**Background**
Photovoltaic modules must survive hail. Test laboratories and module factories prove this to IEC 61215-2, test MQT 17, by shooting ice balls at chosen points of a module lying or standing in a test room. They need a hail impact tester that one trained person can run, and that a plain workshop can maintain. We expect to sell 30 a year. We are a machine builder with our own machining, sheet-metal and welding shops; foundries, moulders, extruders, gear cutters, coaters and catalogue suppliers are within reach.

**Goals**
- Shoot balls of 25, 35, 45, 55, 65 and 75 mm (7.5 to 203 g) at 23 to 39.5 m/s, square to the glass.
- Hit any point of an area of 2400 x 1200 mm; bring the aim to within 1 mm.
- Move from any point to any other in 10 s.
- Measure each ball's speed no more than 1 m above the glass, within 2 %.
- Hold modules up to 2400 mm long, 992 to 1200 mm wide and 50 kg, with frames 30 to 50 mm high, leaving the struck glass free to bend.
- Load by hand, with no reach above 1.7 m. No shot may be possible while the loading point is open.

**Constraints**
- Floor space 4.6 x 2.5 m with the operator's desk; ceiling 2.9 m.
- At most 750 kg without a module. Two people must be able to move it on a level floor.
- Supply: 220 V single phase, 1.6 kW; compressed air at 6 to 8 bar. Whatever stores air must bear 8.5 bar.
- Indoors, with ice splinters and meltwater after every shot. Water must not reach the floor or the electrics.
- Works cost below 18 000 euro.

## Design

**1. What the shot asks for**

The largest ball sets the loads. Its energy is 0.5 x 0.203 kg x 39.5² = 158 J. A falling ball would need a drop of 80 m for that speed, so I use the compressed air on hand.

At an estimated 4.9 bar over a 76.8 mm bore, the recoil is at most 0.49 x 4632 mm² = 2.3 kN. It is short: the ball's momentum, 0.203 x 39.5 = 8 N s, gives a 35 kg launcher 0.23 m/s.

**2. The gun moves and the module lies still**

- Moving a 2400 x 1200 module under a fixed gun sweeps 4.8 x 2.4 m. The floor allows 4.6 m.
- A standing module with a horizontal gun saves floor, but over 0.6 m a ball at 23 m/s drops 3.3 mm and one at 39.5 m/s drops 1.1 mm. The aim would depend on the ball.
- Shooting straight down avoids both. Recoil then acts straight up, across both axes, and loads neither drive.

A portal therefore runs front to back over a fixed deck, and the launcher runs across the portal. Both axes are level, so neither motor needs a brake.

**3. Two rails carry the launcher**

The firing line lies 208 mm ahead of the rails, so recoil makes a moment of 2.3 kN x 0.208 m = 0.48 kN m. On one rail it would twist an open channel over a 2910 mm span. Two rails 1010 mm apart turn it into a pair of forces of about 0.47 kN.

The rails still sag. Half the launcher's weight alone, 172 N, on about 0.7 x 10⁶ mm⁴ of aluminium gives 172 x 2910³ / (48 x 69 000 x 0.7 x 10⁶) = 1.8 mm. Sag at mid-span only shortens the flight. Towards the ends the rails' slope can tilt the gun by some 3 x 1.8 / 2910, or 0.1 degree. The shot stays square to the glass, but the aim needs a measured correction table.

**4. One rail unit, used four times**

Crossing 2400 mm in 10 s needs at least 240 mm/s; I plan 300. A 25 mm ball screw 3 m long whips near 700 rev/min even with both ends clamped, and at 20 mm lead it would need 900. Toothed belts have no such limit.

Each unit is a 60 x 60 mm aluminium extrusion with a size 20 profile rail, two guide blocks and a 25 mm belt on 32-tooth pulleys, 160 mm a turn. The belt covers the middle of the open side and returns under the rail. Four units use 9.4 m a machine, or 283 m a year, which can carry the price of a die. The Y units face upward, so they get drain holes, plugged rails and acetal wipers.

**5. One motor per axis**

A second synchronised servo on each axis would cost more than a shaft.

| | Y, portal | X, launcher |
|---|---|---|
| Moving mass, estimated | 135 kg | 35 kg |
| Force for 1 m/s², before drag | 135 N | 35 N |
| Motor and reducer | 2.39 N m, 10:1 | 1.27 N m, 5:1 |
| Rated force after losses | 840 N | 235 N |

The margin covers preloaded guides and packed ice; smaller motors might do, and this is money to win back after tests.

The Y drive sits in the middle of the cross shaft. At rated force each 1309 mm half of 15.9 mm shaft twists by 0.7 mm at the belt. The halves are equal, so an evenly loaded portal stays square. A motor can't stand in line with a shaft that leaves on both sides, so a 1:1 gear pair sets it 68 mm behind. Its backlash is worth 0.18 mm at the belt. At the 2000 N peak, each 14 mm shaft end carries 25.5 N m, or 47 MPa, about a quarter of the 176 MPa at which normalised C45 yields in shear.

**6. Barrels that suit the air supply**

In a 111 mm barrel the 75 mm ball has 53.5 mm of run. It would need 158 J / (4632 x 53.5 mm³), or 6.4 bar on average, more than the lowest supply. A bonded tube lengthens the run to 423 mm and the mean falls to 0.8 bar.

- 25 and 35 mm balls use short acetal barrels.
- 45, 55 and 65 mm balls get barrels 250 mm longer, in aluminium.
- The 75 mm barrel is 370 mm longer.

The barrels' machined bores are 1.02 ball diameters plus 0.3 mm. A silicone lip holds the ball until the shot.

The reservoir is a welded stainless tube of 2.9 litres. Where the clamp's groove leaves 3 mm of wall, 8.5 bar gives 0.85 x 106.3 / (2 x 3) = 15 MPa. A G1 1/2 solenoid valve hangs below it, then the breech. This order puts the barrel's top at 1.40 m, within easy reach.

**7. Loading without tools**

A collar slides on the breech and enters the barrel by 14 mm. Both its seals have the same diameter, so pressure doesn't lift it. The operator raises it 18 mm, backs off a knob and swings the barrel out by 90 degrees. The barrel floats 1.5 mm each way and centres itself on the collar's nose.

Collar and holder each have a two-channel safety switch. Either one, or the stop button, disables both drives, shuts the air supply and vents the reservoir.

**8. Speed gate**

Two infrared beams 80 mm apart time the ball: 2.0 ms at 39.5 m/s, read to 1 microsecond. For a long barrel the gate slides down the launcher's upright; for the 75 mm barrel it hangs from an extra plate.

**9. Deck, base and water**

The base is welded from 50.8 mm steel tube, with slotted aluminium profiles on top, so rails and deck are adjusted and not machined to place. That choice, and a portal of the same sawn stock, serve the cost aim: a welded steel portal would need machining on a large mill.

Four clamps hold the module's rear edge, and four cleats wedge the front flange of its frame. The cleats are only 8 mm high, so that the glass can bend above them. But in a 30 mm frame a junction box 20 mm deep, as drawn, hangs only 4 mm above the deck. How far the glass bends there has to be measured; if the box touches, strips must raise frame and cleats. A kerb and sealed seams lead meltwater through slots to a tray with a hose. The Y rails lie outside that kerb, and water from their drain holes would run to the floor. So a chute under each pair of holes carries it onto the deck: its floor falls from 17 to 13 mm above the bed, and the kerb's top is at 11 mm.

Four castors of 300 kg carry the base. An uneven floor can leave one of them alone at its end of the base. It then bears half of 585 kg with a heavy module, 293 kg, and with the launcher at that end 35 x 1290 / 2700 = 17 kg more. That is just over its rating, so a set of steel plates, 1 to 3 mm thick, comes with the machine. Where it is to stand, a wheel that bears too little is rolled onto them until they can't be pulled out by hand. The machine is moved without a module, which leaves at most (585 - 50) / 2 + 17 = 285 kg on one castor. That is only 5 % under the rating, on an estimated mass: if weighing shows more, stronger castors must be fitted.

**10. Desk and cables**

The separate steel console has a wall between its cupboard and the switchgear. Motor and encoder cables run unbroken from their drives. Drag chains bend at 80 mm, ten times the 8 mm signal trunk.

**Making, at 30 a year**

- Frame and console: sawn tube and laser-cut sheet, welded and powder coated.
- Portal, deck rails and beds: sawn profile, drilled or tapped in jigs where needed.
- Housings, carriages, barrel holder and drain chutes: milled 6061. Launcher plates: laser-cut 6061.
- Breech, collar, barrels and keyed shafts: turned. Link shafts: sawn from bright bar.
- Bought: guides, belts, pulleys, bearings, servos, reducers, valves, couplings and electrics.

**Assembly and service**

1. Weld and coat the frame; fit castors, skin and tray.
2. Load slot nuts; lay beds, deck rails and deck; seal the seams; bond the kerb, then the chutes.
3. Build the rail units on the bench. Bolt down the gear case, then each link shaft with its Y unit, the left one first as datum.
4. Stand and square the portal, then stand the X units on their pins and bolt them.
5. Fit upright, gate, holder and reservoir stack.
6. Lay chains and cables, connect the console, test for leaks, calibrate speed against pressure.

Each belt's ends are clamped beside the carriage, so it is changed in place. Guide blocks are greased through holes in the rail's side.

**Check against the brief**

| Target | Verdict |
|---|---|
| Six balls, 23 to 39.5 m/s | To be tested; estimated 0.6 to 4.9 bar if the valve opens in 30 ms |
| 2400 x 1200 mm | Met: 2580 x 1252 between bumpers |
| Aim within 1 mm | To be tested, with the correction table |
| Any move in 10 s | Met: 8 s plus 0.3 s for ramps at 1 m/s² |
| Speed taken within 1 m of the glass | Met: top beam at most 0.65 m above it |
| Speed within 2 % | To be tested |
| Module sizes, 50 kg | Met, with little to spare in weight: 490 N of the 500 N the deck is designed for. Across 992 mm of one 4.76 mm plate, 850 mm between bars, that gives 28 MPa; it yields at 160. The kerb leaves 2776 mm of length, and the cleats shift 210 mm. Free bending of the glass is still to be measured in 30 mm frames, over the junction box |
| Reach below 1.7 m | Met: raised collar's grip at 1.49 m |
| No shot while open | Interlocked; to be validated |
| Floor and ceiling | Met without the screens: 4.13 x 2.20 m, 2.58 m high; to be checked again once they are drawn |
| 750 kg | 610 kg by estimate without the screens named below; to be checked with them |
| Moved by two people | To be tested for the base; the console, tied to it by unbroken cables, has no castors yet and needs them |
| 220 V, 1.6 kW | Ratings add up to 1.49 kW; losses to be measured |
| 6 to 8 bar supply, 8.5 bar storage | Tube wall at 15 MPa; flat heads and welds to be proved by a pressure test, the supply with the balls |
| Meltwater | Deck and Y channels drain to the tray, to be tested; missed for ice that flies past the deck, until the screens named below stop it over their trough; missed too for ice that melts on the beds beside the Y rails, outside the kerb, which still has no way to the tray: each bed needs a gutter. The hose ends on the floor, so the buyer must be asked for a drain there, or a pumped vessel added. Electrics: not shown to stay dry; the gate's open 3 mm beam holes need windows, and sealing of motors, switches and plugs must be specified |
| 18 000 euro | Not costed, and a priced parts list is due before release; common rail units, single motors and sawn profiles serve it |

Weak spots: changing to a long barrel means moving the gate; and castors give no levelling on a poor floor beyond the steel plates, so levelling feet must follow if those fall short. The open machine is not acceptable: the desk stands within reach of splinters and of the moving portal, which can crush a hand, so free-standing polycarbonate screens, with an interlocked door that lets the module in and a trough at their foot for the ice they stop, must enclose base and portal before release, within the 0.47 x 0.30 m still free. Some 11 m of 3 mm sheet, 2 m high, weighs 79 kg before frames, door and trough, so their weight must still be checked against the 140 kg left. Their frames, the door's interlock and the trough's drain have still to be worked out, and the model lacks the screens with all that belongs to them, and the steel plates for the castors.

design.py (build123d, millimetres) builds the pieces and their assembly, and ends with product, the parts list, where each made piece names the folder of its shop programs. Part 1 of 5:

FILE: design.py
"""Gantry hail impact tester for photovoltaic modules (IEC 61215-2, MQT 17), with its console."""
from collections import defaultdict, namedtuple
from functools import cache
from math import acos, atan2, cos, degrees, hypot, pi, radians, sin, tan

from build123d import *


# Stock
THIN, SHEET, SKIN, WALL = 1.21, 1.52, 1.9, 3.04
LIGHT, MEDIUM, PLATE, SLAB = 4.76, 6.35, 9.53, 12.7
TUBE, TOP_TUBE_H, TUBE_WALL, THIN_WALL = 50.8, 76.2, 3, 1.5
CELL, SLOT_W, SLOT_LIP, SLOT_DEPTH, CORE_D = 40, 8.2, 4.3, 12.2, 6.8  # 40-series profile, slot 8
SLOTS = (-CELL / 2, CELL / 2)
PIN_D, PIN_L, PIN_PROUD, PROFILE_WALL = 6, 14, 8, 2.5  # spring pins set the height of plates on upright profiles
PITCH = {3: 0.5, 4: 0.7, 5: 0.8, 6: 1, 8: 1.25, 10: 1.5, 12: 1}  # M12 is the fine thread of a sensor
CLEAR = {3: 3.4, 4: 4.5, 5: 5.5, 6: 6.6, 8: 9}
CAP_HEAD = {3: 5.5, 4: 7, 5: 8.5, 6: 10, 8: 13}
CLINCH = {4: (5.4, 7.9, 2), 6: (8.7, 11, 4)}  # shank, body, height
G_QUARTER, G_QUARTER_PITCH = 13.16, 1.337  # ISO 228 G1/4
G_VALVE, G_VALVE_PITCH = 47.8, 2.309  # ISO 228 G1 1/2

# Base
BASE_L, BASE_D, BASE_TOP = 3120, 1920, 525
INSET, RIM_H, RIM_R, RIM_THREAD = 12.7, 38.1, 2.4, 8.3
CORNER_R = INSET + TUBE
CORNER_X, CORNER_Y = BASE_L / 2 - CORNER_R, BASE_D / 2 - CORNER_R  # from the middle of the base
SEAM = 120  # from each corner
SEAM_X, SEAM_Y = BASE_L / 2 - SEAM, BASE_D / 2 - SEAM
SHIM_T, END_RIM_PLAY = SHEET, 1.5  # room for the weldment's scatter and the paint; shims are left out or doubled to suit
FRONT_PANEL_L, SIDE_PANEL_L, RIM_L = SEAM_X - WALL - 2 * SHIM_T, 2 * SEAM_Y - WALL - 2 * SHIM_T, SEAM_X - WALL
CORNER_FLAT = SEAM - CORNER_R - WALL / 2
SKIRT_Z, SKIRT_H, PANEL_FLANGE = 90, 356, 58
PANEL_BOLT_IN, PANEL_BOLTS = 48, (-20, 140)
RIM_SCREWS = (-600, 100, 600)
END_RIM_SCREWS = (-750, -250, 250, 750)
CASTER_X, CASTER_Y, CASTER_H, WHEEL_D, CASTER_TRAIL = 1350, 860, 130, 100, 20
CASTER_HOLES = [(x, y) for x in (-40, 40) for y in (-30, 30)]
FRAME_Z = CASTER_H + PLATE
POST_X, BEARER_Y, LUG_X = 500, 630, (-1000, 0, 1000)
BED_TOP = BASE_TOP + CELL
TRACK = 1455  # half the distance of the Y rails
DECK_RAIL_L, DECK_RAIL_Y = 2 * TRACK - 3 * CELL, 890
DECK_PITCH = DECK_RAIL_L / 3
DECK_PLATES = {-1: "Deck plate", 0: "Drain deck plate", 1: "Deck plate"}
SUPPORT_X = (-DECK_RAIL_L / 2 + CELL, -DECK_PITCH / 2, DECK_PITCH / 2, DECK_RAIL_L / 2 - CELL)
DECK_FRONT, DECK_BACK, DECK_TOP = 14, 1796, BED_TOP + LIGHT
DECK_SCREWS = [(s * (DECK_PITCH - CELL) / 2, y) for s in (-1, 1) for y in (130, 940, 1750)]
TRAY_L, TRAY_W, TRAY_H, TRAY_Y = 1150, 420, 40, 1320
DRAIN_ROWS, KERB, DECK_SEAM = (1160, 1390, 1480), MEDIUM, 1  # one row of slots under the module and two behind it
MODULE_L, MODULE_W, MODULE_H, MODULE_X, MODULE_BACK = 2108, 992, 40, -32, 1236
SPARE_BARREL_AT, MODULE_PLUGS, PLUG_WAY = (-412, 170), [(1115, 190), (1315, 330)], (0.6, -0.8, 0)
# Four clamps at the rear edge take frames 30 to 50 high; four cleats hook the front flange of modules 992 to 1200 wide
CLAMP_X = {"Deck plate": [0], "Drain deck plate": [-DECK_PITCH / 3, DECK_PITCH / 3]}
CLAMP_W, CLAMP_REACH, CLAMP_HEEL, CLAMP_BODY, PAD_T, HAND_SCREW_L, JACK_L = 30, 35, 72, (12, 24), 2, 45, 35
MODULE_FLANGE, MODULE_FLANGE_T = 35, 2
CLEAT_RAMP, CLEAT_MOUTH, CLEAT_SCREWS, CLEAT_TRAVEL = 24, 4, (20, 80), 210
CLEAT_W, CLEAT_H, CLEAT_FLOOR, CLEAT_RECESS_W = 50, 8, 3, 13  # low, with its screws sunk, so that the struck glass bends freely above it
CLEAT_Y = MODULE_BACK - MODULE_W + MODULE_FLANGE + CLEAT_RAMP * MODULE_FLANGE_T / CLEAT_MOUTH  # the foot of its ramp
CLEAT_SLOT = (0, (sum(CLEAT_SCREWS) + CLEAT_TRAVEL) / 2), CLEAT_SCREWS[1] - CLEAT_SCREWS[0] + CLEAT_TRAVEL + CLEAR[6], CLEAR[6]  # middle, length, width
CLEAT_RECESS = CLEAT_SLOT[1] - CLEAR[6] + CLEAT_RECESS_W, CLEAT_RECESS_W
CLAMP_NUTS = {plate: [(x, y) for x in xs for y in (MODULE_BACK + CLAMP_REACH, *[CLEAT_Y + v for v in CLEAT_SCREWS])] for plate, xs in CLAMP_X.items()}

# Rail units: x runs toward the drive end, z toward the carriage
RAIL, CHANNEL, WEB_TOP, RETURN_Z, RETURN_H = 60, 43, -11.5, -24.5, 6
DATUM_RIB, GREASE_Z, GREASE_HOLE, Y_DRAINS = 2.5, 8, 10, (-805, -525, 0, 525, 805)
PORTS = [(y, z) for y in (-25.5, 25.5) for z in (-24, 24)]
RAIL_TAP_Y = 18
GUIDE_W, GUIDE_H, GUIDE_PITCH = 20, 15.5, 60  # size 20 profile rail
BLOCK_L, BLOCK_W, BLOCK_TOP = 69, 42, WEB_TOP + 28
BLOCK_HOLES = [(x, y) for x in (-16, 16) for y in (-16, 16)]
BELT_W, BELT_T, BELT_PITCH, PULLEY_TEETH, PULLEY_R, PULLEY_W = 25, 1.6, 5, 32, 24.9, 30  # HTD 5M
LEAD, TOOTH_W, TOOTH_H, SADDLE_TEETH, BELT_CHANNEL = BELT_PITCH * PULLEY_TEETH, 3.4, 2.2, 9, BELT_W + 0.2
SADDLE_L, SADDLE_W, BELT_TOP = 50, 41, PULLEY_R + BELT_T
JOINT_AT, JOINT_L, JOINT_PITCH = 107, 120, 11 * BELT_PITCH  # where the belt's ends meet, beside the carriage
JOINT_SCREWS = [(k * JOINT_PITCH, y) for k in (-1, 0, 1) for y in (-16.5, 16.5)]
JOINT_GROOVES = [s * JOINT_PITCH / 2 + BELT_PITCH * (k - (SADDLE_TEETH - 1) / 2) - JOINT_AT for s in (-1, 1) for k in range(SADDLE_TEETH)]
CARRIAGE_Z = BELT_TOP + MEDIUM
CARRIAGE_TOP = CARRIAGE_Z + SLAB
HEAD_L, HEAD_W, HEAD_LOW, HEAD_HIGH, HEAD_SEAT = 80, 70, -35, 45, 6
POCKET_W, POCKET_H, POCKET_L = 38, 62, 70
DRIVE_AT, IDLER_AT, TAKE_UP, TENSION_Y = 40, 38, 8, 27
BEARING_BORE, BEARING_D, BEARING_W, BEARING_Y = 15, 35, 11, 19.5  # 6202-2RS, sealed on both sides
CIRCLIP_Y, CIRCLIP_D, CIRCLIP_W = BEARING_Y + BEARING_W + 0.1, 37, 1.6  # DIN 472 groove
HUB_D, STUB_D, STUB_END = 18, 14, 63
KEY, KEY_L, KEY_DEPTH, HUB_KEY_DEPTH = 6, 18, 3.5, 2.8  # DIN 6885
COUPLING_D, COUPLING_L, COUPLING_GAP, LINK_D = 40, 50, 10, 15.875
COUPLING_AT = STUB_END + COUPLING_GAP / 2
COUPLING_SCREWS = [(5, 13, z) for z in (-15, 15)]
BUMPERS, BUMPER_L = [(-17, 39), (17, 39)], 8
BELT_CLAMP_W, BELT_CLAMP_X = 41.275, (-JOINT_L / 2, JOINT_L / 2 + 2)
CLAMP_NOSE = JOINT_AT + JOINT_L / 2  # from the guide block's middle to the face that meets the bumpers
SWITCH_L, SWITCH_W, SWITCH_T, SWITCH_HOLES = 60, 20, 14, (-20, 20)
LANTERN_H, LANTERN_WAIST, LANTERN_FLANGE, LANTERN_SCREWS = 75, 30, 36, [(x, z) for x in (-34.5, 34.5) for z in (-12, 12)]

# Y axis
Y_RAIL_L, Y_RAIL_MID, FOOT_RISE, FOOT_H = 1690, 965, 20, 29
Y_RAIL_Z = BED_TOP + FOOT_RISE + RAIL / 2
Y_FEET = [500 * (k - 1.5) for k in range(4)]
CHUTE_X, CHUTE_W, CHUTE_H, CHUTE_FLOOR = (-27, 75), 24, 19, (17, 13)  # from the rail's middle toward the deck, and up from the bed
Y_CARRIAGE_L, Y_CARRIAGE_W, Y_CARRIAGE_AT, Y_BLOCKS, CHEEK_LOW = 290, 108, 430, 105, 10
WIPER_T, WIPER_SCREWS = 5, [(y, z) for y in (-43, 43) for z in (17, 38)]
# from bumper to bumper; the working travel is 1200
Y_RANGE = [Y_RAIL_MID - Y_CARRIAGE_AT + s * (Y_RAIL_L / 2 - BUMPER_L - reach) for s, reach in ((-1, Y_BLOCKS + CLAMP_NOSE), (1, Y_CARRIAGE_L / 2 + WIPER_T))]
Y_GUIDE_L, Y_GUIDE_MID, RAIL_PLUG_H = 1560, Y_CARRIAGE_AT - Y_RAIL_MID + sum(Y_RANGE) / 2, 2.4
Y_SWITCHES, Y_SWITCH_Z = (-695, -625, 813), -2  # limit, home, limit
Y_SHAFT_Y = Y_RAIL_MID + Y_RAIL_L / 2 + DRIVE_AT
GEAR_MODULE, GEAR_TEETH, GEAR_W, BACKLASH = 2, 34, 20, 0.12
GEAR_CENTRES = GEAR_MODULE * GEAR_TEETH
CASE_R, CASE_BACK, CASE_ROOM, COVER_T = Y_RAIL_Z - BED_TOP, 29, 12, 18.5
CASE_SCREWS = [(x, y) for x in (-38, GEAR_CENTRES + 48) for y in (-38, 38)]
CASE_SEAT, PILOT_DEPTH = BEARING_W + 0.15, 4
CASE_DOWELS = [(10, 44), (GEAR_CENTRES, -44)]
CASE_NIPPLE = (GEAR_CENTRES + CASE_R + 8, 0, 0)  # the gears run in 60 g of NLGI 1 grease, shut in by the sealed bearings and the reducer
CASE_FOOT_SCREWS, CASE_FOOT = [(x, -26) for x in (-32, 32)], 38.1
# frame, pilot, bolt circle, screw, shaft, shaft length, motor length, reducer length
X_SERVO, Y_SERVO = (60, 50, 70, 5, 14, 30, 140, 134), (80, 70, 90, 6, 19, 35, 140, 100)
Y_OUTPUT_D, Y_OUTPUT_PILOT, OUTPUT_CIRCLE = 20, 60, 70
Y_OUTPUT_L, END_WASHER_T = 40, 3

# Portal
COLUMN_Y, COLUMN_L, BEAM_L = 330, 1540, 2 * TRACK + 2 * CELL
COLUMN_Z = Y_RAIL_Z + CARRIAGE_TOP + PLATE
BEAM_Z = COLUMN_Z + COLUMN_L + CELL
FOOT_SCREWS = [(x, y) for x in (-120, 0, 120) for y in (-47, 47)]
BRACE_FOOT_Y, BRACE_TOP_Z, CLEVIS_PIN, CLEVIS_W = 495, 2040, 45, 52
BRACE_RUN, BRACE_RISE = BRACE_FOOT_Y - (COLUMN_Y + CELL + CLEVIS_PIN), BRACE_TOP_Z - COLUMN_Z - CLEVIS_PIN
BRACE_PINS = hypot(BRACE_RUN, BRACE_RISE)
GUSSET_ON_BEAM, GUSSET_ON_COLUMN = [(-20, 20), (100, 20), (100, -20)], [(-20, -60), (-20, -100), (20, -100)]

# X axis
LAUNCHER_X, X_RAIL_L, X_RAIL_Z, X_GUIDE_L = -1180, 3030, (1128, 2138), 2770
X_RAIL_Y = COLUMN_Y - CELL - PLATE - RAIL / 2
X_CARRIAGE_L, X_CARRIAGE_W, X_BLOCKS = 190, 124, 50
X_NOSE, X_NOSE_W = X_BLOCKS + CLAMP_NOSE, 50
X_STROKE = X_RAIL_L - 2 * (BUMPER_L + X_NOSE)  # from bumper to bumper; the working travel is 2400
X_RANGE = (-X_STROKE / 2 - LAUNCHER_X, X_STROKE / 2 - LAUNCHER_X)
X_BOLTS = [(x, y) for x in SLOTS for y in (-52, 52)]
MOUNT_SCREWS = [(x, y) for x in (-25, 25) for y in (-RAIL_TAP_Y, RAIL_TAP_Y)]
MOUNT_H = 132
MOUNT_PINS = [z - (MOUNT_H + PIN_D) / 2 for z in X_RAIL_Z]  # each mount stands on a pin in its column
X_SWITCHES, X_SWITCH_Z = (1305, 1235, -1305), 19  # limit, home, limit
X_SHAFT_X = -X_RAIL_L / 2 - DRIVE_AT

# Drag chains
CHAIN_W, CHAIN_H, CHAIN_R, LINK, CHAIN_END_L, CHAIN_LINKS, LOOP_LINKS = 47, 32, 80, 32, 50, 43, 4
CHAIN_END_SCREWS, BRACKET_HOLE = (12, 34), 25
TROUGH_W, TROUGH_H = 57.15, 15.875
X_CHAIN_Y, X_CHAIN_START, X_BEND_AT, X_TROUGH_L = COLUMN_Y - CELL / 2, -1440, 190, 2940
X_CHAIN_Z = BEAM_Z + CELL + LIGHT
X_TROUGH_SCREWS = [-1350 + 675 * k for k in range(5)]
Y_CHAIN_X, Y_CHAIN_START, Y_BEND_AT, Y_TROUGH_L, Y_TROUGH_MID, TROUGH_RISE = -1545, 996, 196, 910, 555, 15
Y_CHAIN_Z = BASE_TOP + TROUGH_RISE + LIGHT
Y_TROUGH_SCREWS = [(x, 16) for x in (-300, 0, 300)]
BASE_BOX_Y, BASE_BOX_RISE, PORTAL_BOX_X = 1360, 22, -1200
# the keyed plugs on each junction box: place, way, diameter and length
TRUNK_PLUG, SENSOR_PLUG = (20, 30), (10, 14)
PLUGS = {
    "Base junction box": [*[((70, y, 28), (1, 0, 0), *TRUNK_PLUG) for y in (-4, 19)], *[((x, 32, 30), (0, 1, 0), *SENSOR_PLUG) for x in (40, 0, -40)]],
    "Portal junction box": [*[((-30, 20 * s, 24), (0, s, 0), *TRUNK_PLUG) for s in (1, -1)], *[((x, 20, 18), (0, 1, 0), *SENSOR_PLUG) for x in (-5, 15, 35)]],
    "Launcher junction box": [((-24, 52, -18), (0, 1, 0), *TRUNK_PLUG), ((4, 52, -18), (0, 1, 0), *SENSOR_PLUG), ((8, 0, -36), (0, 0, -1), *SENSOR_PLUG),
                              *[((x, -52, z), (0, -1, 0), *SENSOR_PLUG) for z in (-27, -9) for x in (22, 4, -14, -32)][:7]]}
REAR_FACE, CABLE_CLAMP_H, CABLE_SPREAD = BASE_D / 2 + DECK_RAIL_Y + CELL, 16, 11
COLUMN_CLAMPS, REAR_CLAMPS = (1000, 1650), (-1200, -650, -100)
WRAP_D, WRAP_PITCH, WRAP_TURNS, WRAP_Z = 14, 12, 80, 970  # round the signal trunk beside the left column

# Launcher: x and y from the firing line
FIRE_Y = 42
UPRIGHT_Z, UPRIGHT_L = 1020, 1524
UPRIGHT_Y = X_RAIL_Y - CARRIAGE_TOP - CELL - FIRE_Y
FACE_Y = UPRIGHT_Y - CELL - PLATE  # front of the launcher's plates
PLATE_W, TANK_PLATE, VALVE_PLATE = 206, (1871, 2121), (1458, 1870)
TANK_PLATE_BOLTS, VALVE_PLATE_BOLTS, CORNER_HOLE, VALVE_PLATE_HOLE = (1940, 2030), (1560, 1830), 14, 1630
SIDE_BOX_X, SIDE_BOX_SCREWS, UPPER_BOX_Z, LOWER_BOX_Z = 92, (-40, 40), 1966, 1600
TANK_D, TANK_WALL, TANK_Z, TANK_L, TANK_HEAD = 114.3, 4, 1720, 328, 12
TANK_NECK = TANK_D - 2  # the clamp lies in this groove and takes the recoil
TANK_CLAMP_Z, TANK_CLAMP_H, TANK_CLAMP_W, TANK_CLAMP_SCREW, SADDLE_SCREW = 1874, 34, 160, 69, 52
VALVE_Z, VALVE_L, VALVE_BORE, VALVE_THREAD, VALVE_LIFT = 1615, 140, 36, 19, 8
BONDED_SEAL, THREAD_RELIEF = (48.4, 58.6, 3.4), 5  # bore, outside and thickness of a G1 1/2 bonded seal
NIPPLE_L = VALVE_THREAD + BONDED_SEAL[2] - THREAD_RELIEF
# two greased O-rings of 50 Shore A, squeezed 10 %: the collar slides under about 25 N
SEAL_D, SEAL_GROOVE_D, SEAL_CORD, SEAL_GROOVE_W = 86.4, 81, 3, 4
BREECH_Z, BREECH_H, BREECH_SEAL, SPANNER_HOLE_Z = 1430, 98, 10, 86
COLLAR_D, COLLAR_H, COLLAR_NOSE, NOSE_SEAL, COLLAR_LIFT, COLLAR_SCREW_Z = 108, 88, 14, 8, 18, 1480
GRIP_D, GRIP_Z = 98, (52, 76)  # a waist for the fingers; the collar switch sees the band above it
COLLAR_SWITCH_Z, COLLAR_SWITCH_T, BARREL_SENSOR_Z, BARREL_SENSOR_T, HOLDER_SWITCH_X = 1478, 16, 1383, 7, -51
BARREL_D, BARREL_H, MUZZLE_D, MUZZLE_H, BARREL_TOP = 126, 68, 90, 43, 1398
# IEC 61215 asks 23 to 39.5 m/s; by calculation the six balls need 0.6, 2.2, 1, 1.9, 3.8 and 4.9 bar in the reservoir, from a supply of 6 to 8
BALLS = (25, 35, 45, 55, 65, 75)
# a ball may be 5 % off in mass, which is 1.7 % in diameter: bores take 1.02 diameters, and the retainer's lip reaches in to 0.93
BORE_RATIO, BORE_PLAY, LIP_RATIO = 1.02, 0.3, 0.93
RETAINER_T, RETAINER_RIM, LIP_ROOM, LIP_ROOM_L = 1.5, 5.5, 2, 6
LONG_BARRELS = {45: (50.8, 2.1), 55: (60.325, 1.8), 65: (69.85, 1.5), 75: (82.55, 2.8)}  # ball: tube and wall
BARREL_TUBE_L, SOCKET_DEPTH = 285, 35
EXTRA_TUBE_L = 120  # the largest ball's tube is so much longer, and the gate hangs so much lower for it
HOLDER_Z, HOLDER_H, HOLDER_R, TONGUE_H, TONGUE_R = 1338, 58, 78, 30, 15
PIVOT_X, PIVOT_Y, PIVOT_D, BUSH_D, LOCK_DEPTH, KNOB_IN = 95, 50, 10, 14, 4, 14
FORK_FLOOR, FORK_SCREWS, HOLDER_BOLTS = TONGUE_R + 0.15, (-22, 22), (-15, 15)
FORK_R, FORK_GAP, FLARE, FLARE_L = 14, TONGUE_H + 0.2, 2, 7.5  # the latch fork's flared jaws lift the tongue in
BARREL_FLOAT = 1.5  # each way in its seat, so that it centres itself on the collar's nose
KEEPER_Z, KEEPER_W, KEEPER_R, KEEPER_TIP, KEEPER_SCREW = BARREL_TOP + 0.8, 132, COLLAR_D / 2 + 2, -10, 54
PLATE_PINS = {"Holder plate": HOLDER_Z, "Valve plate": 1760, "Reservoir plate": 1985}  # each hangs on a pin in the upright
GATE_Z, GATE_H, GATE_W, GATE_L, CHEEK_T, BEAM_GAP = 1207, 102, 134, 130, 22, 80
GATE_BOLTS, GATE_TAB, GATE_SCREWS, GATE_LEAD = (55, 83), 97, (-33, 33), 11
BOARD_W, BOARD_H, BOARD_T, BOARD_ROOM, BOARD_SEAT, CHEEK_FLOOR = 68, 90, 1.6, 50, 16, 3
BOARD_SCREWS = [(x, y) for x in (-29.5, 29.5) for y in (-36, 36)]
GATE_COVER_SCREWS = [(x, y) for x in (-42, 42) for y in (-44, 44)]
LASER_Y, SWIVEL_DROP, LASER_NOTCH, HANGER_NOTCH = UPRIGHT_Y - 28, 14, (14, 116), 40
LASER_TILT = degrees(atan2(LASER_Y, UPRIGHT_Z - MEDIUM - SWIVEL_DROP - DECK_TOP - MODULE_H))  # its spot lies where the firing line meets the glass

# Console: x from its middle, y from the front of its body
CONSOLE_AT, CONSOLE_W, CONSOLE_D, CONSOLE_H = (-2200, 20, 0), 660, 680, 675
STILE, SILL, DESK_TOP, DESK_OUT, DESK_LIP = 45, 77, 820, 230, 721
OPENING_W, OPENING_H, DOOR_GAP, DOOR_T = CONSOLE_W - 2 * STILE, CONSOLE_H - 2 * SILL, 1.6, 20
HINGE_X, HINGE_Y, LOCK_X = -OPENING_W / 2 + 13, 10, 240
VENT_Z, VENT_ROWS, VENT_COLUMNS, VENT_GROUPS, VENT_GROUP_PITCH = 487, 6, 3, 5, 87
STILE_D, SIDE_HOLES = 70, (-76, 76)
STOP_AT, GROMMET_AT, MONITOR_AT, KEYBOARD_AT, MOUSE_AT, MOUSE_PAD_AT = (232, 95), (250, 400), (-8, 425), (-88, 150), (158, -130), (215, -95)
DESK_RIBS = (-190, 0, 250, 470)
RUNNER, RUNNER_WALL, SLIDE_T, SLIDE_L, SLIDE_SCREWS, SLIDE_TAB = 19.05, 3, 12.7, 280, (-100, 100), 26
RESET_AT, MAIN_SWITCH_AT = (-200, 330), (-230, 745)  # on the desk, and on its back
MAIN_SWITCH_SCREWS = [(x, y) for x in (-26, 26) for y in (-26, 26)]
DOOR_STOP, DOOR_STOP_LAP, DOOR_STOPS = (22.225, 25.4, 3.2), 14, (-180, 180)  # two angles behind the door's free edge
# a wall parts the cupboard from the switchgear; its hatch opens only with a tool
PARTITION_Y, HATCH_W, HATCH_H, HATCH_LAP, HATCH_T, PARTITION_GROMMET = DESK_RIBS[-1] - RUNNER / 2, 480, 420, 25, 3, (-140, 660)
HATCH_SCREWS = [(s * (HATCH_W + HATCH_LAP) / 2, z) for s in (-1, 1) for z in (-170, 170)]
DRAWER_Z, DRAWER_H, DRAWER_D, DRAWER_OUT, FINGER_GAP = 726, 30, 300, 200, 20
DRAWER_W = CONSOLE_W - 2 * (SHEET + RUNNER + SLIDE_T)
CAM_DEPTH = SHEET + RUNNER + 0.6
COMPUTER_AT, MAINS_PLUG_AT, STORED_BARRELS = (180, 210), (-20, 1050), [(x, y) for y in (270, 120) for x in (-200, -50)]
STORED_HANGER = (-170, 390)
# the back and what hangs on it, x and z from its middle
BACK_SCREWS = [(x, z) for x in (-306, 306) for z in (-240, 0, 240)]
STANDOFFS, STANDOFF_H = [(x, z) for x in (-260, 260) for z in (-135, 235)], 20
GLAND_AT = {**{lead: (260 - 38 * k, -200) for k, lead in enumerate(("Y motor", "Y encoder", "trunk", "earth", "regulator", "X motor", "X encoder"))},
            "mains": (-20, -200), "supply valve": (-110, -200)}
GLANDS, FAN_AT = list(GLAND_AT.values()), (-200, -205)
FAN_SCREWS = [(x, y) for x in (-35.75, 35.75) for y in (-35.75, 35.75)]  # 80 mm fan
PLATE_EARTHS, SHELL_EARTH, DOOR_EARTH = [(-245, -90), (-260, 20), (-260, 110)], (-290, 510), (-230, -200)
BASE_EARTHS, PORTAL_EARTH, LUG_L, LUG_T = [(-1523, y) for y in (1080, 1170)], (-TRACK - CELL, COLUMN_Y + CELL / 2, 780), 16, 1
BRIDGE_D, BRIDGE_T = 20, 3  # the washer that carries the portal's lug across the slot
# width, height, depth, x, z
SWITCHGEAR = {
    "Breaker": (36, 85, 70, -210, 150), "Mains filter": (50, 85, 40, -140, 150), "Contactor": (45, 80, 85, -65, 150),
    "Power supply": (40, 125, 113, 10, 150), "X servo drive": (45, 160, 150, 100, 150), "Y servo drive": (55, 160, 170, 190, 150),
    "Safety relay": (45, 100, 115, -170, -60), "Motion controller": (130, 90, 80, -30, -60), "Fuse holder": (18, 80, 60, 60, -60), "Terminal block": (130, 70, 55, 160, -60)}
SERVO_DRIVES = {name: sizes for name, sizes in SWITCHGEAR.items() if "servo" in name}
HAT_W, HAT_H, HAT_RAILS = 35, 7.5, {280: (-95, 150), 440: (20, -60)}  # EN 60715 rails by length
HAT_SCREWS = [(x + v, z) for length, (x, z) in HAT_RAILS.items() for v in (20 - length / 2, 0, length / 2 - 20)]
AIR_UNITS = {"Filter regulator": (50, 90, 60, -100, 40), "Proportional regulator": (50, 90, 55, 40, 40), "Supply valve": (40, 90, 50, 150, 40)}

UP, DOWN, LEFT, RIGHT, FRONT, BACK = (0, 0, 1), (0, 0, -1), (-1, 0, 0), (1, 0, 0), (0, -1, 0), (0, 1, 0)
BOTH = (-1, 1)
CUT = Mode.SUBTRACT
ABOVE = (Align.CENTER, Align.CENTER, Align.MIN)


# ---------------------------------------------------------------- features

# The holes and folds of the pieces built, as a drawing's tables list them.
HoleRow, hole_table, fold_table = namedtuple("HoleRow", "spot way d depth seat sink thread pilot_depth"), [], []


def aim(spot, way=UP, x=None):
    """A place whose z points along way."""
    return Location(Plane(spot, x or (BACK if abs(Vector(way).X) > 0.9 else RIGHT), way))


def polar(r, angle):
    return r * cos(radians(angle)), r * sin(radians(angle))


def corners(circle, z):
    return [(*polar(circle / 2, 45 + 90 * k), z) for k in range(4)]


def row(length, pitch):
    count = int((length - 30) // pitch) + 1
    return [pitch * (k - (count - 1) / 2) for k in range(count)]


def block(x, y, z, mode=Mode.ADD):
    """A box; each size is a pair of limits, or a width about zero."""
    spans = [sorted(s) if isinstance(s, tuple) else (-s / 2, s / 2) for s in (x, y, z)]
    with Locations(tuple(sum(s) / 2 for s in spans)):
        Box(*(b - a for a, b in spans), mode=mode)


def pad(w, h, depth, r=0, at=(0, 0), plane=Plane.XY, mode=Mode.ADD):
    """A rectangle with round corners, extruded."""
    with BuildSketch(plane) as shape:
        with Locations(at):
            RectangleRounded(w, h, r) if r else Rectangle(w, h)
    extrude(shape.sketch, depth, dir=plane.z_dir, mode=mode)


def outline(points, plane=Plane.XY):
    """A polygon; a third number rounds that corner."""
    with BuildSketch(plane) as shape:
        Polygon(*[p[:2] for p in points], align=None)
        for p in points:
            if len(p) == 3:
                fillet(shape.vertices().sort_by_distance((*p[:2], 0))[0], p[2])
    return shape.sketch


def prism(points, depth, plane=Plane.XY, mode=Mode.ADD):
    extrude(outline(points, plane), depth, dir=plane.z_dir, mode=mode)


def mirrored(points):
    """The right half of an outline, and its left half."""
    return [*points, *[(-p[0], *p[1:]) for p in reversed(points)]]


def turned(points, mode=Mode.ADD):
    """A half section (radius, z), revolved."""
    revolve(outline(points, Plane.XZ), Axis.Z, mode=mode)


def ring(bore, d, low, high, mode=Mode.ADD):
    turned([(bore / 2, low), (d / 2, low), (d / 2, high), (bore / 2, high)], mode)


def bosses(spots, way, d, height):
    with Locations(*[aim(s, way) for s in spots]):
        Cylinder(d / 2, height, align=ABOVE)


def hexagon(flats, low, high, mode=Mode.ADD):
    prism([polar(flats / 2 / cos(pi / 6), 60 * k) for k in range(6)], high - low, Plane.XY.offset(low), mode)


def tap_drill(m):
    return round(m - PITCH[m] + 0.01, 1)


def holes(spots, way, d, depth, seat=None, sink=None, thread=False, blind=False):
    """Holes into a face that looks along way, with a counterbore (d, depth) or a 90 degree countersink. Under a blind thread or reamed hole its drill runs on."""
    if seat:
        section = [(seat[0] / 2, 0), (seat[0] / 2, -seat[1]), (d / 2, -seat[1])]
    else:
        section = [(sink / 2, 0), (d / 2, (d - sink) / 2)] if sink else [(d / 2, 0)]
    pilot, pilot_depth = (tap_drill(d), depth + 3 * PITCH[d]) if thread else (round(d - 0.2, 1), depth + 1)
    end = [(pilot / 2, -depth), (pilot / 2, -pilot_depth), (0, -pilot_depth - 0.3 * pilot)] if blind else [(0, -depth)]
    with BuildPart() as drill:
        turned([(0, 0), *section, (d / 2, -depth), *end])
    with Locations(*[aim(s, way) for s in spots]):
        add(drill.part, mode=CUT)
    hole_table.extend(HoleRow(Vector(s), Vector(way), d, depth, seat, sink, thread, pilot_depth * blind) for s in spots)


def tapped(spots, way, m, depth, **more):
    holes(spots, way, m, depth, thread=True, **more)


def countersunk(spots, way, m, depth):
    holes(spots, way, CLEAR[m], depth, sink=2.24 * m)


def on(points, z):
    return [(x, y, z) for x, y in points]


def flange(a, b, height, t):
    """A flange folded up from the edge a to b of a sheet that lies to its left; inside radius t."""
    along = (Vector(*b) - Vector(*a)).normalized()
    plane = Plane(Vector(*b), along.cross(Vector(UP)), -along)
    with BuildSketch(plane) as section:
        with Locations((0, 2 * t)):
            Circle(2 * t)
            Circle(t, mode=CUT)
        Rectangle(2 * t, 2 * t, align=Align.MIN, mode=Mode.INTERSECT)
        with Locations((t, 2 * t)):
            Rectangle(t, height - 2 * t, align=Align.MIN)
    extrude(section.sketch, (Vector(*b) - Vector(*a)).length, dir=-along)
    fold_table.append((Vector(*a), Vector(*b)))


def pan(length, width, height, t):
    """A sheet with four flanges, by its outside sizes."""
    x, y = length / 2 - 2 * t, width / 2 - 2 * t
    pad(2 * x, 2 * y, t)
    round_about = [(-x, -y), (x, -y), (x, y), (-x, y), (-x, -y)]
    for a, b in zip(round_about, round_about[1:]):
        flange(a, b, height, t)


def box_tube(length, w=TUBE, h=TUBE, wall=TUBE_WALL):
    """Along x, about its middle."""
    with BuildSketch(Plane.YZ) as section:
        RectangleRounded(w, h, wall)
        Rectangle(w - 2 * wall, h - 2 * wall, mode=CUT)
    extrude(section.sketch, length / 2, both=True)


def angle_bar(length, w, h, wall):
    """Along x, its heel on the axis."""
    prism([(0, 0), (w, 0), (w, wall), (wall, wall), (wall, h), (0, h)], length, Plane.YZ.offset(-length / 2))


@cache
def slotted_section(wide, high):
    """A 40-series profile of so many cells."""
    xs, ys = ([CELL * (k - (n - 1) / 2) for k in range(n)] for n in (wide, high))
    w, h = wide * CELL / 2, high * CELL / 2
    slot = mirrored([(4.8, -SLOT_DEPTH), (10, -7), (10, -SLOT_LIP), (SLOT_W / 2, -SLOT_LIP), (SLOT_W / 2, 1)])
    void = mirrored([(7.5, -17.5), (7.5, -12), (13, -6.5), (13, 6.5), (7.5, 12), (7.5, 17.5)])
    with BuildSketch(Plane.YZ) as section:
        RectangleRounded(2 * w, 2 * h, 3)
        with Locations(*[Location((x, s * h), 90 - 90 * s) for x in xs for s in BOTH], *[Location((s * w, y), -90 * s) for y in ys for s in BOTH]):
            Polygon(*slot, align=None, mode=CUT)
        with GridLocations(CELL, CELL, wide, high):
            Circle(CORE_D / 2, mode=CUT)
        with GridLocations(2 * w - 10, 2 * h - 10, 2, 2):
            Rectangle(5, 5, mode=CUT)
        if wide > 1:
            with Locations(*[Location((x - CELL / 2, y), 0) for x in xs[1:] for y in ys], *[Location((x, y - CELL / 2), 90) for x in xs for y in ys[1:]]):
                Polygon(*void, align=None, mode=CUT)
        if high > 1:
            Rectangle(26, 26, mode=CUT)
    return section.sketch


def slotted(length, wide, high):
    extrude(slotted_section(wide, high).moved(Pos(-length / 2, 0, 0)), length, dir=RIGHT)


# ---------------------------------------------------------------- base frame and skin

def top_tube(length, rim_screws):
    """The frame's upper ring shows as the waist band; its outer wall is at -y."""
    z = (TOP_TUBE_H - RIM_H) / 2
    box_tube(length, TUBE, TOP_TUBE_H)
    holes([(x, -TUBE / 2, z) for x in rim_screws], FRONT, CLEAR[6], TUBE_WALL)
    holes([(x, TUBE / 2, z) for x in rim_screws], BACK, 12, TUBE_WALL)


def make_long_top_tube():
    with BuildPart() as p:
        top_tube(2 * CORNER_X, [s * SEAM_X / 2 + x for s in BOTH for x in RIM_SCREWS])
    return p.part


def make_short_top_tube():
    with BuildPart() as p:
        top_tube(2 * CORNER_Y, END_RIM_SCREWS)
    return p.part


def frame_tube(length, vent_at=0):
    with BuildPart() as p:
        box_tube(length)
        if vent_at is not None:
            holes([(vent_at, 0, -TUBE / 2)], DOWN, 5, TUBE_WALL)
    return p.part


def make_long_bottom_tube():
    return frame_tube(2 * (CORNER_X - TUBE))


def make_cross_tube():
    return frame_tube(2 * (CORNER_Y - TUBE))


def make_corner_post():
    return frame_tube(BASE_TOP - FRAME_Z, None)


def make_post():  # with a weep hole at its foot
    length = BASE_TOP - FRAME_Z - TUBE
    return frame_tube(length, 8 - length / 2)


def make_bearer():
    with BuildPart() as p:
        angle_bar(2 * CORNER_X, TUBE, TUBE, MEDIUM)
        spots = [x - CELL / 2 * (1 if x > 0 else -1) for x in SUPPORT_X] + [s * (TRACK - k * CELL) for s in BOTH for k in (0, 1)]
        holes([(x, 30, 0) for x in spots], DOWN, 10, MEDIUM)
    return p.part


def quadrant(outer, inner, height):
    with BuildSketch() as plan:
        Circle(outer)
        if inner:
            Circle(inner, mode=CUT)
        Rectangle(outer, outer, align=Align.MIN, mode=Mode.INTERSECT)
    extrude(plan.sketch, height)


def make_band_corner():
    with BuildPart() as p:
        quadrant(TUBE, TUBE - WALL, TOP_TUBE_H)
    return p.part


def make_corner_cap():
    with BuildPart() as p:
        quadrant(TUBE - WALL, 0, WALL)
    return p.part


def make_panel_web():  # stands in each seam of the skirt
    with BuildPart() as p:
        block((6, CORNER_R), (FRAME_Z - SKIRT_Z - SKIRT_H / 2, BASE_TOP - TOP_TUBE_H - SKIRT_Z - SKIRT_H / 2), WALL)
        holes([(PANEL_BOLT_IN, y, WALL / 2) for y in PANEL_BOLTS], UP, 9, WALL)
    return p.part


def make_panel_shim():
    with BuildPart() as p:
        pad(20, PANEL_BOLTS[1] - PANEL_BOLTS[0] + 30, SHIM_T, 2, (PANEL_BOLT_IN, sum(PANEL_BOLTS) / 2), Plane.XY.offset(-SHIM_T / 2))
        holes([(PANEL_BOLT_IN, y, SHIM_T / 2) for y in PANEL_BOLTS], UP, 9, SHIM_T)
    return p.part


def make_panel_stay():  # stands behind the middle of each panel
    with BuildPart() as p:
        block((SKIN + INSET + 1, CORNER_R), (-SKIRT_H / 2, BASE_TOP - TOP_TUBE_H - SKIRT_Z - SKIRT_H / 2), WALL)
    return p.part


def make_frame_boss():  # for the Y trough and the frame's earth
    with BuildPart() as p:
        ring(0, SLAB, 0, TROUGH_RISE)
        tapped([(0, 0, TROUGH_RISE)], UP, 5, TROUGH_RISE)
    return p.part


def make_deck_lug():
    with BuildPart() as p:
        block(60, (0, 45), (0, PLATE))
        holes([(0, CORNER_Y - DECK_RAIL_Y + CELL / 2, PLATE)], UP, 10, PLATE)
    return p.part


def make_caster_plate():
    with BuildPart() as p:
        pad(120, 90, PLATE, 5)
        tapped(on(CASTER_HOLES, PLATE), UP, 8, PLATE)
    return p.part


def make_caster_fork():
    axle = WHEEL_D / 2
    with BuildPart() as p:
        pad(100, 80, 4, 8, plane=Plane.XY.offset(CASTER_H - 4))
        holes(on(CASTER_HOLES, CASTER_H), UP, CLEAR[8], 4)
        ring(0, 66, CASTER_H - 20, CASTER_H - 4)
        prism([(-26, CASTER_H - 20), (CASTER_TRAIL - 14, axle - 14, 10), (CASTER_TRAIL + 16, axle - 14, 10), (30, CASTER_H - 20)], 50, Plane.YZ.offset(-25))
        block(42, 200, (0, CASTER_H - 24), CUT)
        bosses([(-31, CASTER_TRAIL, axle)], RIGHT, 12, 62)
        block((25, 42), (CASTER_TRAIL - 45, CASTER_TRAIL + 45), (axle - 10, axle - 4))  # brake pedal
    return p.part


def make_caster_wheel():
    with BuildPart() as p:
        turned([(6.05, -20.9), (16, -20.9), (18, -12), (38, -12), (40, -19), (WHEEL_D / 2, -19, 6), (WHEEL_D / 2, 19, 6), (40, 19), (38, 12), (18, 12), (16, 20.9), (6.05, 20.9)])
    return p.part


def skirt_panel(length):
    # Its long edges carry welded stiffeners in place of folds longer than the brake
    x, y = length / 2 - 2 * SKIN, SKIRT_H / 2
    with BuildPart() as p:
        pad(2 * x, SKIRT_H, SKIN)
        for s in BOTH:
            flange((s * x, -s * y), (s * x, s * y), PANEL_FLANGE, SKIN)
            holes([(s * length / 2, -v, PANEL_BOLT_IN) for v in PANEL_BOLTS], (s, 0, 0), 7, SKIN)
    return p.part


def make_front_panel():
    return skirt_panel(FRONT_PANEL_L)


def make_side_panel():
    return skirt_panel(SIDE_PANEL_L)


def stiffener(panel_length):
    with BuildPart() as p:
        box_tube(panel_length - 10, INSET, INSET, THIN_WALL)
    return p.part


def make_front_stiffener():
    return stiffener(FRONT_PANEL_L)


def make_side_stiffener():
    return stiffener(SIDE_PANEL_L)


def make_corner_panel():
    r, end, t, toe = CORNER_R, -CORNER_FLAT, SKIN, CORNER_R - PANEL_FLANGE
    with BuildPart() as p:
        prism([(toe, end), (r, end, 2 * t), (r, r, r), (end, r, 2 * t), (end, toe), (end + t, toe), (end + t, r - t, t), (r - t, r - t, r - t),
               (r - t, end + t, t), (toe, end + t)], SKIRT_H, Plane.XY.offset(-SKIRT_H / 2))
        holes([(r - PANEL_BOLT_IN, end, z) for z in PANEL_BOLTS], FRONT, CLINCH[6][0], t)
        holes([(end, r - PANEL_BOLT_IN, z) for z in PANEL_BOLTS], LEFT, CLINCH[6][0], t)
    return p.part


def make_corner_ledge():
    r, end = CORNER_R - SKIN, 5 - CORNER_FLAT
    with BuildPart() as p:
        prism([(r - INSET, end), (r, end), (r, r, r), (end, r), (end, r - INSET), (r - INSET, r - INSET, r - INSET)], SKIN)
    return p.part


def make_rim():
    with BuildPart() as p:
        pad(INSET, RIM_H, RIM_L, RIM_R, plane=Plane.YZ.offset(-RIM_L / 2))
        tapped([(x, INSET / 2, 0) for x in RIM_SCREWS], BACK, 5, RIM_THREAD, blind=True)
    return p.part


def make_end_rim():
    r = CORNER_R - INSET / 2
    x, leg = CORNER_Y + END_RIM_PLAY + r, r + CORNER_FLAT
    with BuildPart() as p:
        with BuildLine() as path:
            FilletPolyline((-x, leg), (-x, 0), (x, 0), (x, leg), radius=r)
        with BuildSketch(Plane((-x, leg, 0), RIGHT, FRONT)):
            RectangleRounded(INSET, RIM_H, RIM_R)
        sweep(path=path.wire())
        tapped([(v, INSET / 2, 0) for v in END_RIM_SCREWS], BACK, 5, RIM_THREAD, blind=True)
    return p.part


# ---------------------------------------------------------------- deck and module

def plain_profile(length, wide, high):
    with BuildPart() as p:
        slotted(length, wide, high)
    return p.part


def make_bed():
    return plain_profile(BASE_D - 10, 3, 1)


def make_deck_rail():
    return plain_profile(DECK_RAIL_L - 1, 2, 1)


def make_support_bar():
    return plain_profile(2 * (DECK_RAIL_Y - CELL) - 1, 2, 1)


def deck_plate(name, drain_rows=()):
    with BuildPart() as p:
        with BuildSketch():
            with Locations((0, (DECK_FRONT + DECK_BACK) / 2)):
                RectangleRounded(DECK_PITCH - DECK_SEAM, DECK_BACK - DECK_FRONT, 3)
            for y in drain_rows:  # for meltwater
                with Locations((0, y)), GridLocations(160, 0, 5, 1):
                    SlotOverall(120, 8, mode=CUT)
        extrude(amount=LIGHT)
        countersunk(on(DECK_SCREWS, LIGHT), UP, 5, LIGHT)
        holes(on(CLAMP_NUTS[name], LIGHT), UP, CLINCH[6][0], LIGHT)
    return p.part


def make_deck_plate():
    return deck_plate("Deck plate")


def make_drain_deck_plate():
    return deck_plate("Drain deck plate", DRAIN_ROWS)


def kerb(length):
    """Bonded round the deck's edge, it leaves the slots as the water's only way off."""
    with BuildPart() as p:
        block(length, KERB, KERB)
    return p.part


def make_long_kerb():
    return kerb(DECK_RAIL_L - DECK_SEAM)


def make_short_kerb():
    return kerb(DECK_BACK - DECK_FRONT - 2 * KERB)


def make_drain_chute():
    """Stands on the bed under a pair of the Y rail's drain holes; x runs over the kerb to the deck."""
    (outer, lip), (high, low), edge, seat = CHUTE_X, CHUTE_FLOOR, 1.5 * CELL, LIGHT + KERB
    run, fall = lip - outer - 2, high - low
    with BuildPart() as p:
        prism([(outer, 0), (edge, 0), (edge, seat), (lip, seat), (lip, CHUTE_H), (outer, CHUTE_H)], CHUTE_W, Plane.XZ.offset(-CHUTE_W / 2))
        pad(run + 20, CHUTE_W - 4, 8, 4, (run / 2 + 10, 0), Plane((outer + 2, 0, high), (run, 0, -fall), (fall, 0, run)), CUT)
    return p.part


def make_seam_sealant():
    with BuildPart() as p:
        block(DECK_SEAM, (DECK_FRONT, DECK_BACK), (0, LIGHT))
    return p.part


def make_drip_tray():
    # Its corners are TIG welded shut and drawn open
    with BuildPart() as p:
        pan(TRAY_L, TRAY_W, TRAY_H, THIN)
        holes([(0, 0, THIN)], UP, 16, THIN)
    return p.part


def make_drain():  # for a 19 mm hose
    with BuildPart() as p:
        ring(19.05 - 2 * THIN_WALL, 19.05, -50, 0)
    return p.part


def make_module_clamp():  # the toe stands on the module's frame, the heel on a jack screw that is set to the frame's height
    toe, (low, high), end = MODULE_H + PAD_T - 0.3, CLAMP_BODY, CLAMP_HEEL + 10
    with BuildPart() as p:
        prism([(5, low, 2), (end, low, 2), (end, high, 2), (14, high, 4.5), (14, toe + 7, 4), (-10, toe + 7, 2), (-10, toe), (5, toe, 4.5)], CLAMP_W, Plane.YZ.offset(-CLAMP_W / 2))
        holes([(0, CLAMP_REACH, high)], UP, 7, high - low)
        tapped([(0, CLAMP_HEEL, high)], UP, 6, high - low)
    return p.part


def make_module_cleat():  # the module is pushed back until the flange inside its frame wedges under the ramp
    end = CLEAT_SCREWS[1] + CLEAT_TRAVEL + 15
    with BuildPart() as p:
        prism([(-CLEAT_RAMP, CLEAT_MOUTH, 1), (0, 0), (end, 0), (end, CLEAT_H), (-CLEAT_RAMP, CLEAT_H, 2)], CLEAT_W, Plane.YZ.offset(-CLEAT_W / 2))
        for floor, sizes in ((CLEAT_FLOOR, CLEAT_RECESS), (0, CLEAT_SLOT[1:])):
            with BuildSketch(Plane.XY.offset(floor)):
                with Locations(CLEAT_SLOT[0]):
                    SlotOverall(*sizes, rotation=90)
            extrude(amount=CLEAT_H, mode=CUT)
    return p.part


def make_clamp_pad():
    with BuildPart() as p:
        pad(CLAMP_W, 10, PAD_T, 1)
    return p.part


def make_hand_screw():
    with BuildPart() as p:
        turned([(0, -HAND_SCREW_L), (3, -HAND_SCREW_L), (3, 0), (7, 0), (7, 6), (16, 8), (16, 18, 3), (0, 18)])
        holes([(*polar(18, 60 * k), 18) for k in range(6)], UP, 10, 12)
    return p.part


def make_module_frame():
    with BuildPart() as p:
        pad(MODULE_L, MODULE_W, MODULE_H)
        block(MODULE_L - 24, MODULE_W - 24, (MODULE_FLANGE_T, MODULE_H), CUT)
        block(MODULE_L - 2 * MODULE_FLANGE, MODULE_W - 2 * MODULE_FLANGE, (0, MODULE_FLANGE_T), CUT)
    return p.part


def make_module_laminate():
    with BuildPart() as p:
        block(MODULE_L - 24, MODULE_W - 24, (MODULE_H - 6, MODULE_H - 1.5))
        block((MODULE_L / 2 - 170, MODULE_L / 2 - 70), 120, (MODULE_H - 26, MODULE_H - 6))  # junction box
    return p.part


def make_cell_string():
    with BuildPart() as p:
        with BuildSketch():
            Rectangle(165, 948)
            with GridLocations(165, 158, 2, 7):
                Rectangle(8, 8, rotation=45, mode=CUT)
        extrude(amount=0.6)
    return p.part


def make_module_plug():
    with BuildPart() as p:
        turned([(0, 0), (9, 0), (9, 16), (7, 16), (7, 22), (9, 22), (9, 44), (5, 44), (5, 58), (0, 58)])
    return p.part


# ---------------------------------------------------------------- rail units

def rail_profile(length, web_taps, foot_taps, switches, switch_side, switch_z, drains=()):
    with BuildPart() as p:
        with BuildSketch(Plane.YZ.offset(-length / 2)):
            RectangleRounded(RAIL, RAIL, 2)
            with Locations((0, WEB_TOP + RAIL / 2)):
                RectangleRounded(CHANNEL, RAIL, 1, mode=CUT)
            with Locations(((GUIDE_W + DATUM_RIB) / 2, WEB_TOP)):  # the guide is pushed against this rib
                RectangleRounded(DATUM_RIB, 2 * DATUM_RIB, 0.5)
            with Locations((0, RETURN_Z)):  # the belt's return
                RectangleRounded(28, RETURN_H, 1, mode=CUT)
            with Locations(*PORTS):
                Circle(2.1, mode=CUT)
            with Locations(*[(s * RAIL / 2, z) for s in BOTH for z in (-13, 8)]):
                RectangleRounded(7, 6, 1, mode=CUT)
        extrude(amount=length)
        tapped([(x, 0, WEB_TOP) for x in web_taps], UP, 5, WEB_TOP - RETURN_Z - RETURN_H / 2)
        for x in drains:  # for meltwater
            holes([(x, s * RAIL_TAP_Y, -RAIL / 2) for s in BOTH], DOWN, 5, RAIL / 2 + WEB_TOP)
        tapped(on(foot_taps, -RAIL / 2), DOWN, 5, 12, blind=True)
        tapped([(x + v, switch_side * RAIL / 2, switch_z) for x in switches for v in SWITCH_HOLES], (0, switch_side, 0), 4, 9)
        for s in BOTH:
            tapped([(s * length / 2, y, z) for y, z in PORTS], (s, 0, 0), 5, 19)
            holes([(0, s * RAIL / 2, GREASE_Z)], (0, s, 0), GREASE_HOLE, (RAIL - CHANNEL) / 2)  # each block's nipple is driven up to this hole
    return p.part


def make_y_rail_profile():
    return rail_profile(Y_RAIL_L, [Y_GUIDE_MID + x for x in row(Y_GUIDE_L, GUIDE_PITCH)],
                        [(x, s * RAIL_TAP_Y) for x in Y_FEET for s in BOTH], Y_SWITCHES, 1, Y_SWITCH_Z, Y_DRAINS)


def make_x_rail_profile():
    return rail_profile(X_RAIL_L, row(X_GUIDE_L, GUIDE_PITCH),
                        [(s * TRACK + x, y) for s in BOTH for x, y in MOUNT_SCREWS], X_SWITCHES, -1, X_SWITCH_Z)


def guide_section(play=0):
    w = GUIDE_W / 2 + play
    return mirrored([(w, -play), (w, 7), (w - 2.5, 9), (w - 2.5, 10.5), (w, 12.5), (w, GUIDE_H + play)])


def guide_rail(length):
    with BuildPart() as p:
        prism(guide_section(), length, Plane.YZ.offset(-length / 2))
        holes([(x, 0, GUIDE_H) for x in row(length, GUIDE_PITCH)], UP, 6, GUIDE_H, seat=(9.5, 8.5))
    return p.part


def make_y_guide_rail():
    return guide_rail(Y_GUIDE_L)


def make_x_guide_rail():
    return guide_rail(X_GUIDE_L)


def make_guide_block():
    top = BLOCK_TOP - WEB_TOP
    with BuildPart() as p:
        block(SADDLE_L, BLOCK_W, (6, top))
        block(BLOCK_L, BLOCK_W - 2, (6, top - 1))  # ball returns and wipers
        prism(guide_section(0.03), BLOCK_L, Plane.YZ.offset(-BLOCK_L / 2), CUT)
        tapped(on(BLOCK_HOLES, top), UP, 5, 8)
        nipple = GREASE_Z - WEB_TOP + 1  # an angled grease nipple, on the end that faces the other block
        block((BLOCK_L / 2, BLOCK_L / 2 + 12), 8, (nipple - 4, nipple + 4))
        bosses([(BLOCK_L / 2 + 8, 0, nipple)], BACK, 6.5, 12)
    return p.part


def make_rail_plug():
    with BuildPart() as p:
        ring(0, 9.5, -RAIL_PLUG_H, 0)
    return p.part


def block_seat():
    """Carries the carriage on a guide block; the belt runs freely through its channel."""
    top = CARRIAGE_Z - BLOCK_TOP
    pad(SADDLE_L, SADDLE_W, top, 2)
    block((JOINT_GROOVES[-1], SADDLE_L), BELT_CHANNEL, (PULLEY_R - TOOTH_H - BLOCK_TOP, top), CUT)
    holes(on(BLOCK_HOLES, top), UP, 5.2, top)


def make_block_spacer():
    with BuildPart() as p:
        block_seat()
    return p.part

def make_belt_saddle():  # the grooves of its tongue take the teeth of both ends of the belt
    top, end = BELT_TOP - BLOCK_TOP, JOINT_AT + JOINT_L / 2
    with BuildPart() as p:
        pad(end, SADDLE_W, top, 2, (-end / 2, 0))
        block((-end, 0), BELT_CHANNEL, (top - BELT_T, top), CUT)
        block((-end, JOINT_GROOVES[0]), BELT_CHANNEL, (top - BELT_T - TOOTH_H, top), CUT)
        with BuildSketch(Plane.XY.offset(top - BELT_T)):
            with Locations(*[(x, 0) for x in JOINT_GROOVES]):
                Rectangle(TOOTH_W, SADDLE_W + 2)
        extrude(amount=TOOTH_H, both=True, mode=CUT)
        tapped([(x - JOINT_AT, y, top) for x, y in JOINT_SCREWS], UP, 4, top)
        block_seat()
    return p.part


def make_belt_clamp():  # it butts against the carriage, and its far end meets the idler's bumpers
    height = CARRIAGE_TOP - BELT_TOP
    with BuildPart() as p:
        block(BELT_CLAMP_X, BELT_CLAMP_W, height)
        holes(on(JOINT_SCREWS, height / 2), UP, CLEAR[4], height)
    return p.part


def belt(rail_length):
    # An open length whose ends meet under the belt clamp, drawn closed and without its teeth
    with BuildPart() as p:
        with BuildSketch(Plane.XZ):
            with Locations(((DRIVE_AT - IDLER_AT) / 2, 0)):
                SlotCenterToCenter(rail_length + DRIVE_AT + IDLER_AT, 2 * BELT_TOP)
                SlotCenterToCenter(rail_length + DRIVE_AT + IDLER_AT, 2 * PULLEY_R, mode=CUT)
        extrude(amount=BELT_W / 2, both=True)
    return p.part


def make_y_belt():
    return belt(Y_RAIL_L)


def make_x_belt():
    return belt(X_RAIL_L)


def pulley(bore):
    half = PULLEY_W / 2
    with BuildSketch(Plane.XY.offset(1.5 - half)) as teeth:
        Circle(PULLEY_R)
        Circle(bore / 2, mode=CUT)
        with PolarLocations(PULLEY_R - 0.55, PULLEY_TEETH):
            Circle(1.6, mode=CUT)
    extrude(teeth.sketch, PULLEY_W - 3)
    ring(bore, 55, -half, 1.5 - half)
    ring(bore, 55, half - 1.5, half)


def hub_keyway(bore, length):
    block((0, bore / 2 + HUB_KEY_DEPTH), KEY, length, CUT)


def shaft_keyway(d, z=0):
    with BuildSketch(Plane((d / 2 - KEY_DEPTH, 0, z), UP, RIGHT)) as slot:
        SlotOverall(KEY_L, KEY)
    extrude(slot.sketch, KEY, mode=CUT)


def make_drive_pulley():
    with BuildPart() as p:
        pulley(HUB_D)
        hub_keyway(HUB_D, PULLEY_W)
        tapped([(-PULLEY_R, 0, 0)], LEFT, 5, PULLEY_R)
    return p.part


def make_idler_pulley():
    with BuildPart() as p:
        pulley(BEARING_D - 4)
        for s in BOTH:
            holes([(0, 0, s * PULLEY_W / 2)], (0, 0, s), BEARING_D - 0.012, BEARING_W)  # fit M7
    return p.part


def end_housing():
    pad(HEAD_W, HEAD_HIGH - HEAD_LOW, HEAD_L, 5, (0, (HEAD_HIGH + HEAD_LOW) / 2), Plane.YZ)
    pad(POCKET_W, POCKET_H, POCKET_L, 10, plane=Plane.YZ, mode=CUT)
    holes([(HEAD_L, y, z) for y, z in PORTS], RIGHT, CLEAR[5], HEAD_L - 45, seat=(10, HEAD_SEAT))
    holes([(0, y, z) for y, z in PORTS], LEFT, 7.2, 45)
    tapped([(0, y, z) for y, z in BUMPERS], LEFT, 4, 10, blind=True)


def make_drive_housing():
    with BuildPart() as p:
        end_housing()
        for s in BOTH:
            holes([(DRIVE_AT, s * HEAD_W / 2, 0)], (0, s, 0), BEARING_D, HEAD_W / 2, sink=BEARING_D + 1)
            holes([(DRIVE_AT, s * (CIRCLIP_Y + CIRCLIP_W), 0)], (0, s, 0), CIRCLIP_D, CIRCLIP_W)
        tapped([(DRIVE_AT + x, HEAD_W / 2, z) for x, z in LANTERN_SCREWS], BACK, 4, 10, blind=True)
    return p.part


def make_idler_housing():
    with BuildPart() as p:
        end_housing()
        with BuildSketch(Plane.XZ):
            with Locations((IDLER_AT, 0)):
                SlotCenterToCenter(TAKE_UP, BEARING_BORE + 0.2)
        extrude(amount=HEAD_W / 2, both=True, mode=CUT)
        holes([(HEAD_L, s * TENSION_Y, 0) for s in BOTH], RIGHT, CLEAR[6], HEAD_L - IDLER_AT, seat=(11, HEAD_SEAT))
    return p.part


def pulley_shaft(shoulder, stubs, hub=HUB_D - 0.02):
    """A keyed hub seat between two bearing seats (k5), with a stub for a coupling at one end or both."""
    seat, end = BEARING_BORE / 2 + 0.005, shoulder + BEARING_W + 2
    short = [(hub / 2, shoulder - 0.5), (hub / 2 - 0.5, shoulder), (seat, shoulder), (seat, end - 0.5), (STUB_D / 2, end)]
    long = [*short, (STUB_D / 2, STUB_END - 0.5), (STUB_D / 2 - 0.5, STUB_END)]
    lower = [(r, -z) for r, z in reversed(long if stubs == 2 else short)]
    with BuildPart() as p:
        turned([(0, lower[0][1]), *lower, *long, (0, STUB_END)])
        shaft_keyway(HUB_D)
    return p.part


def make_drive_shaft():
    return pulley_shaft(BEARING_Y, 1)


def make_through_shaft():
    return pulley_shaft(BEARING_Y, 2)


def make_gear_shaft():
    return pulley_shaft(CASE_ROOM, 2, HUB_D + 0.03)


def make_idler_axle():
    r, end = BEARING_BORE / 2 - 0.01, HEAD_W / 2 - 1
    with BuildPart() as p:
        turned([(0, -end), (r - 0.5, -end), (r, 0.5 - end), (r, end - 0.5), (r - 0.5, end), (0, end)])
        tapped([(r, 0, s * TENSION_Y) for s in BOTH], RIGHT, 6, 2 * r)
    return p.part


def make_idler_spacer():
    with BuildPart() as p:
        ring(BEARING_BORE + 0.2, 20, 0, (POCKET_W - PULLEY_W) / 2 - 0.08)
    return p.part


def make_bumper():
    with BuildPart() as p:
        turned([(0, -8), (2, -8), (2, 0), (6, 0), (5.5, BUMPER_L, 2), (0, BUMPER_L)])
    return p.part


def carriage_holes(spacing):
    holes([(s * spacing + x, y, CARRIAGE_TOP) for s in BOTH for x, y in BLOCK_HOLES], UP, CLEAR[5], SLAB, seat=(10, HEAD_SEAT))
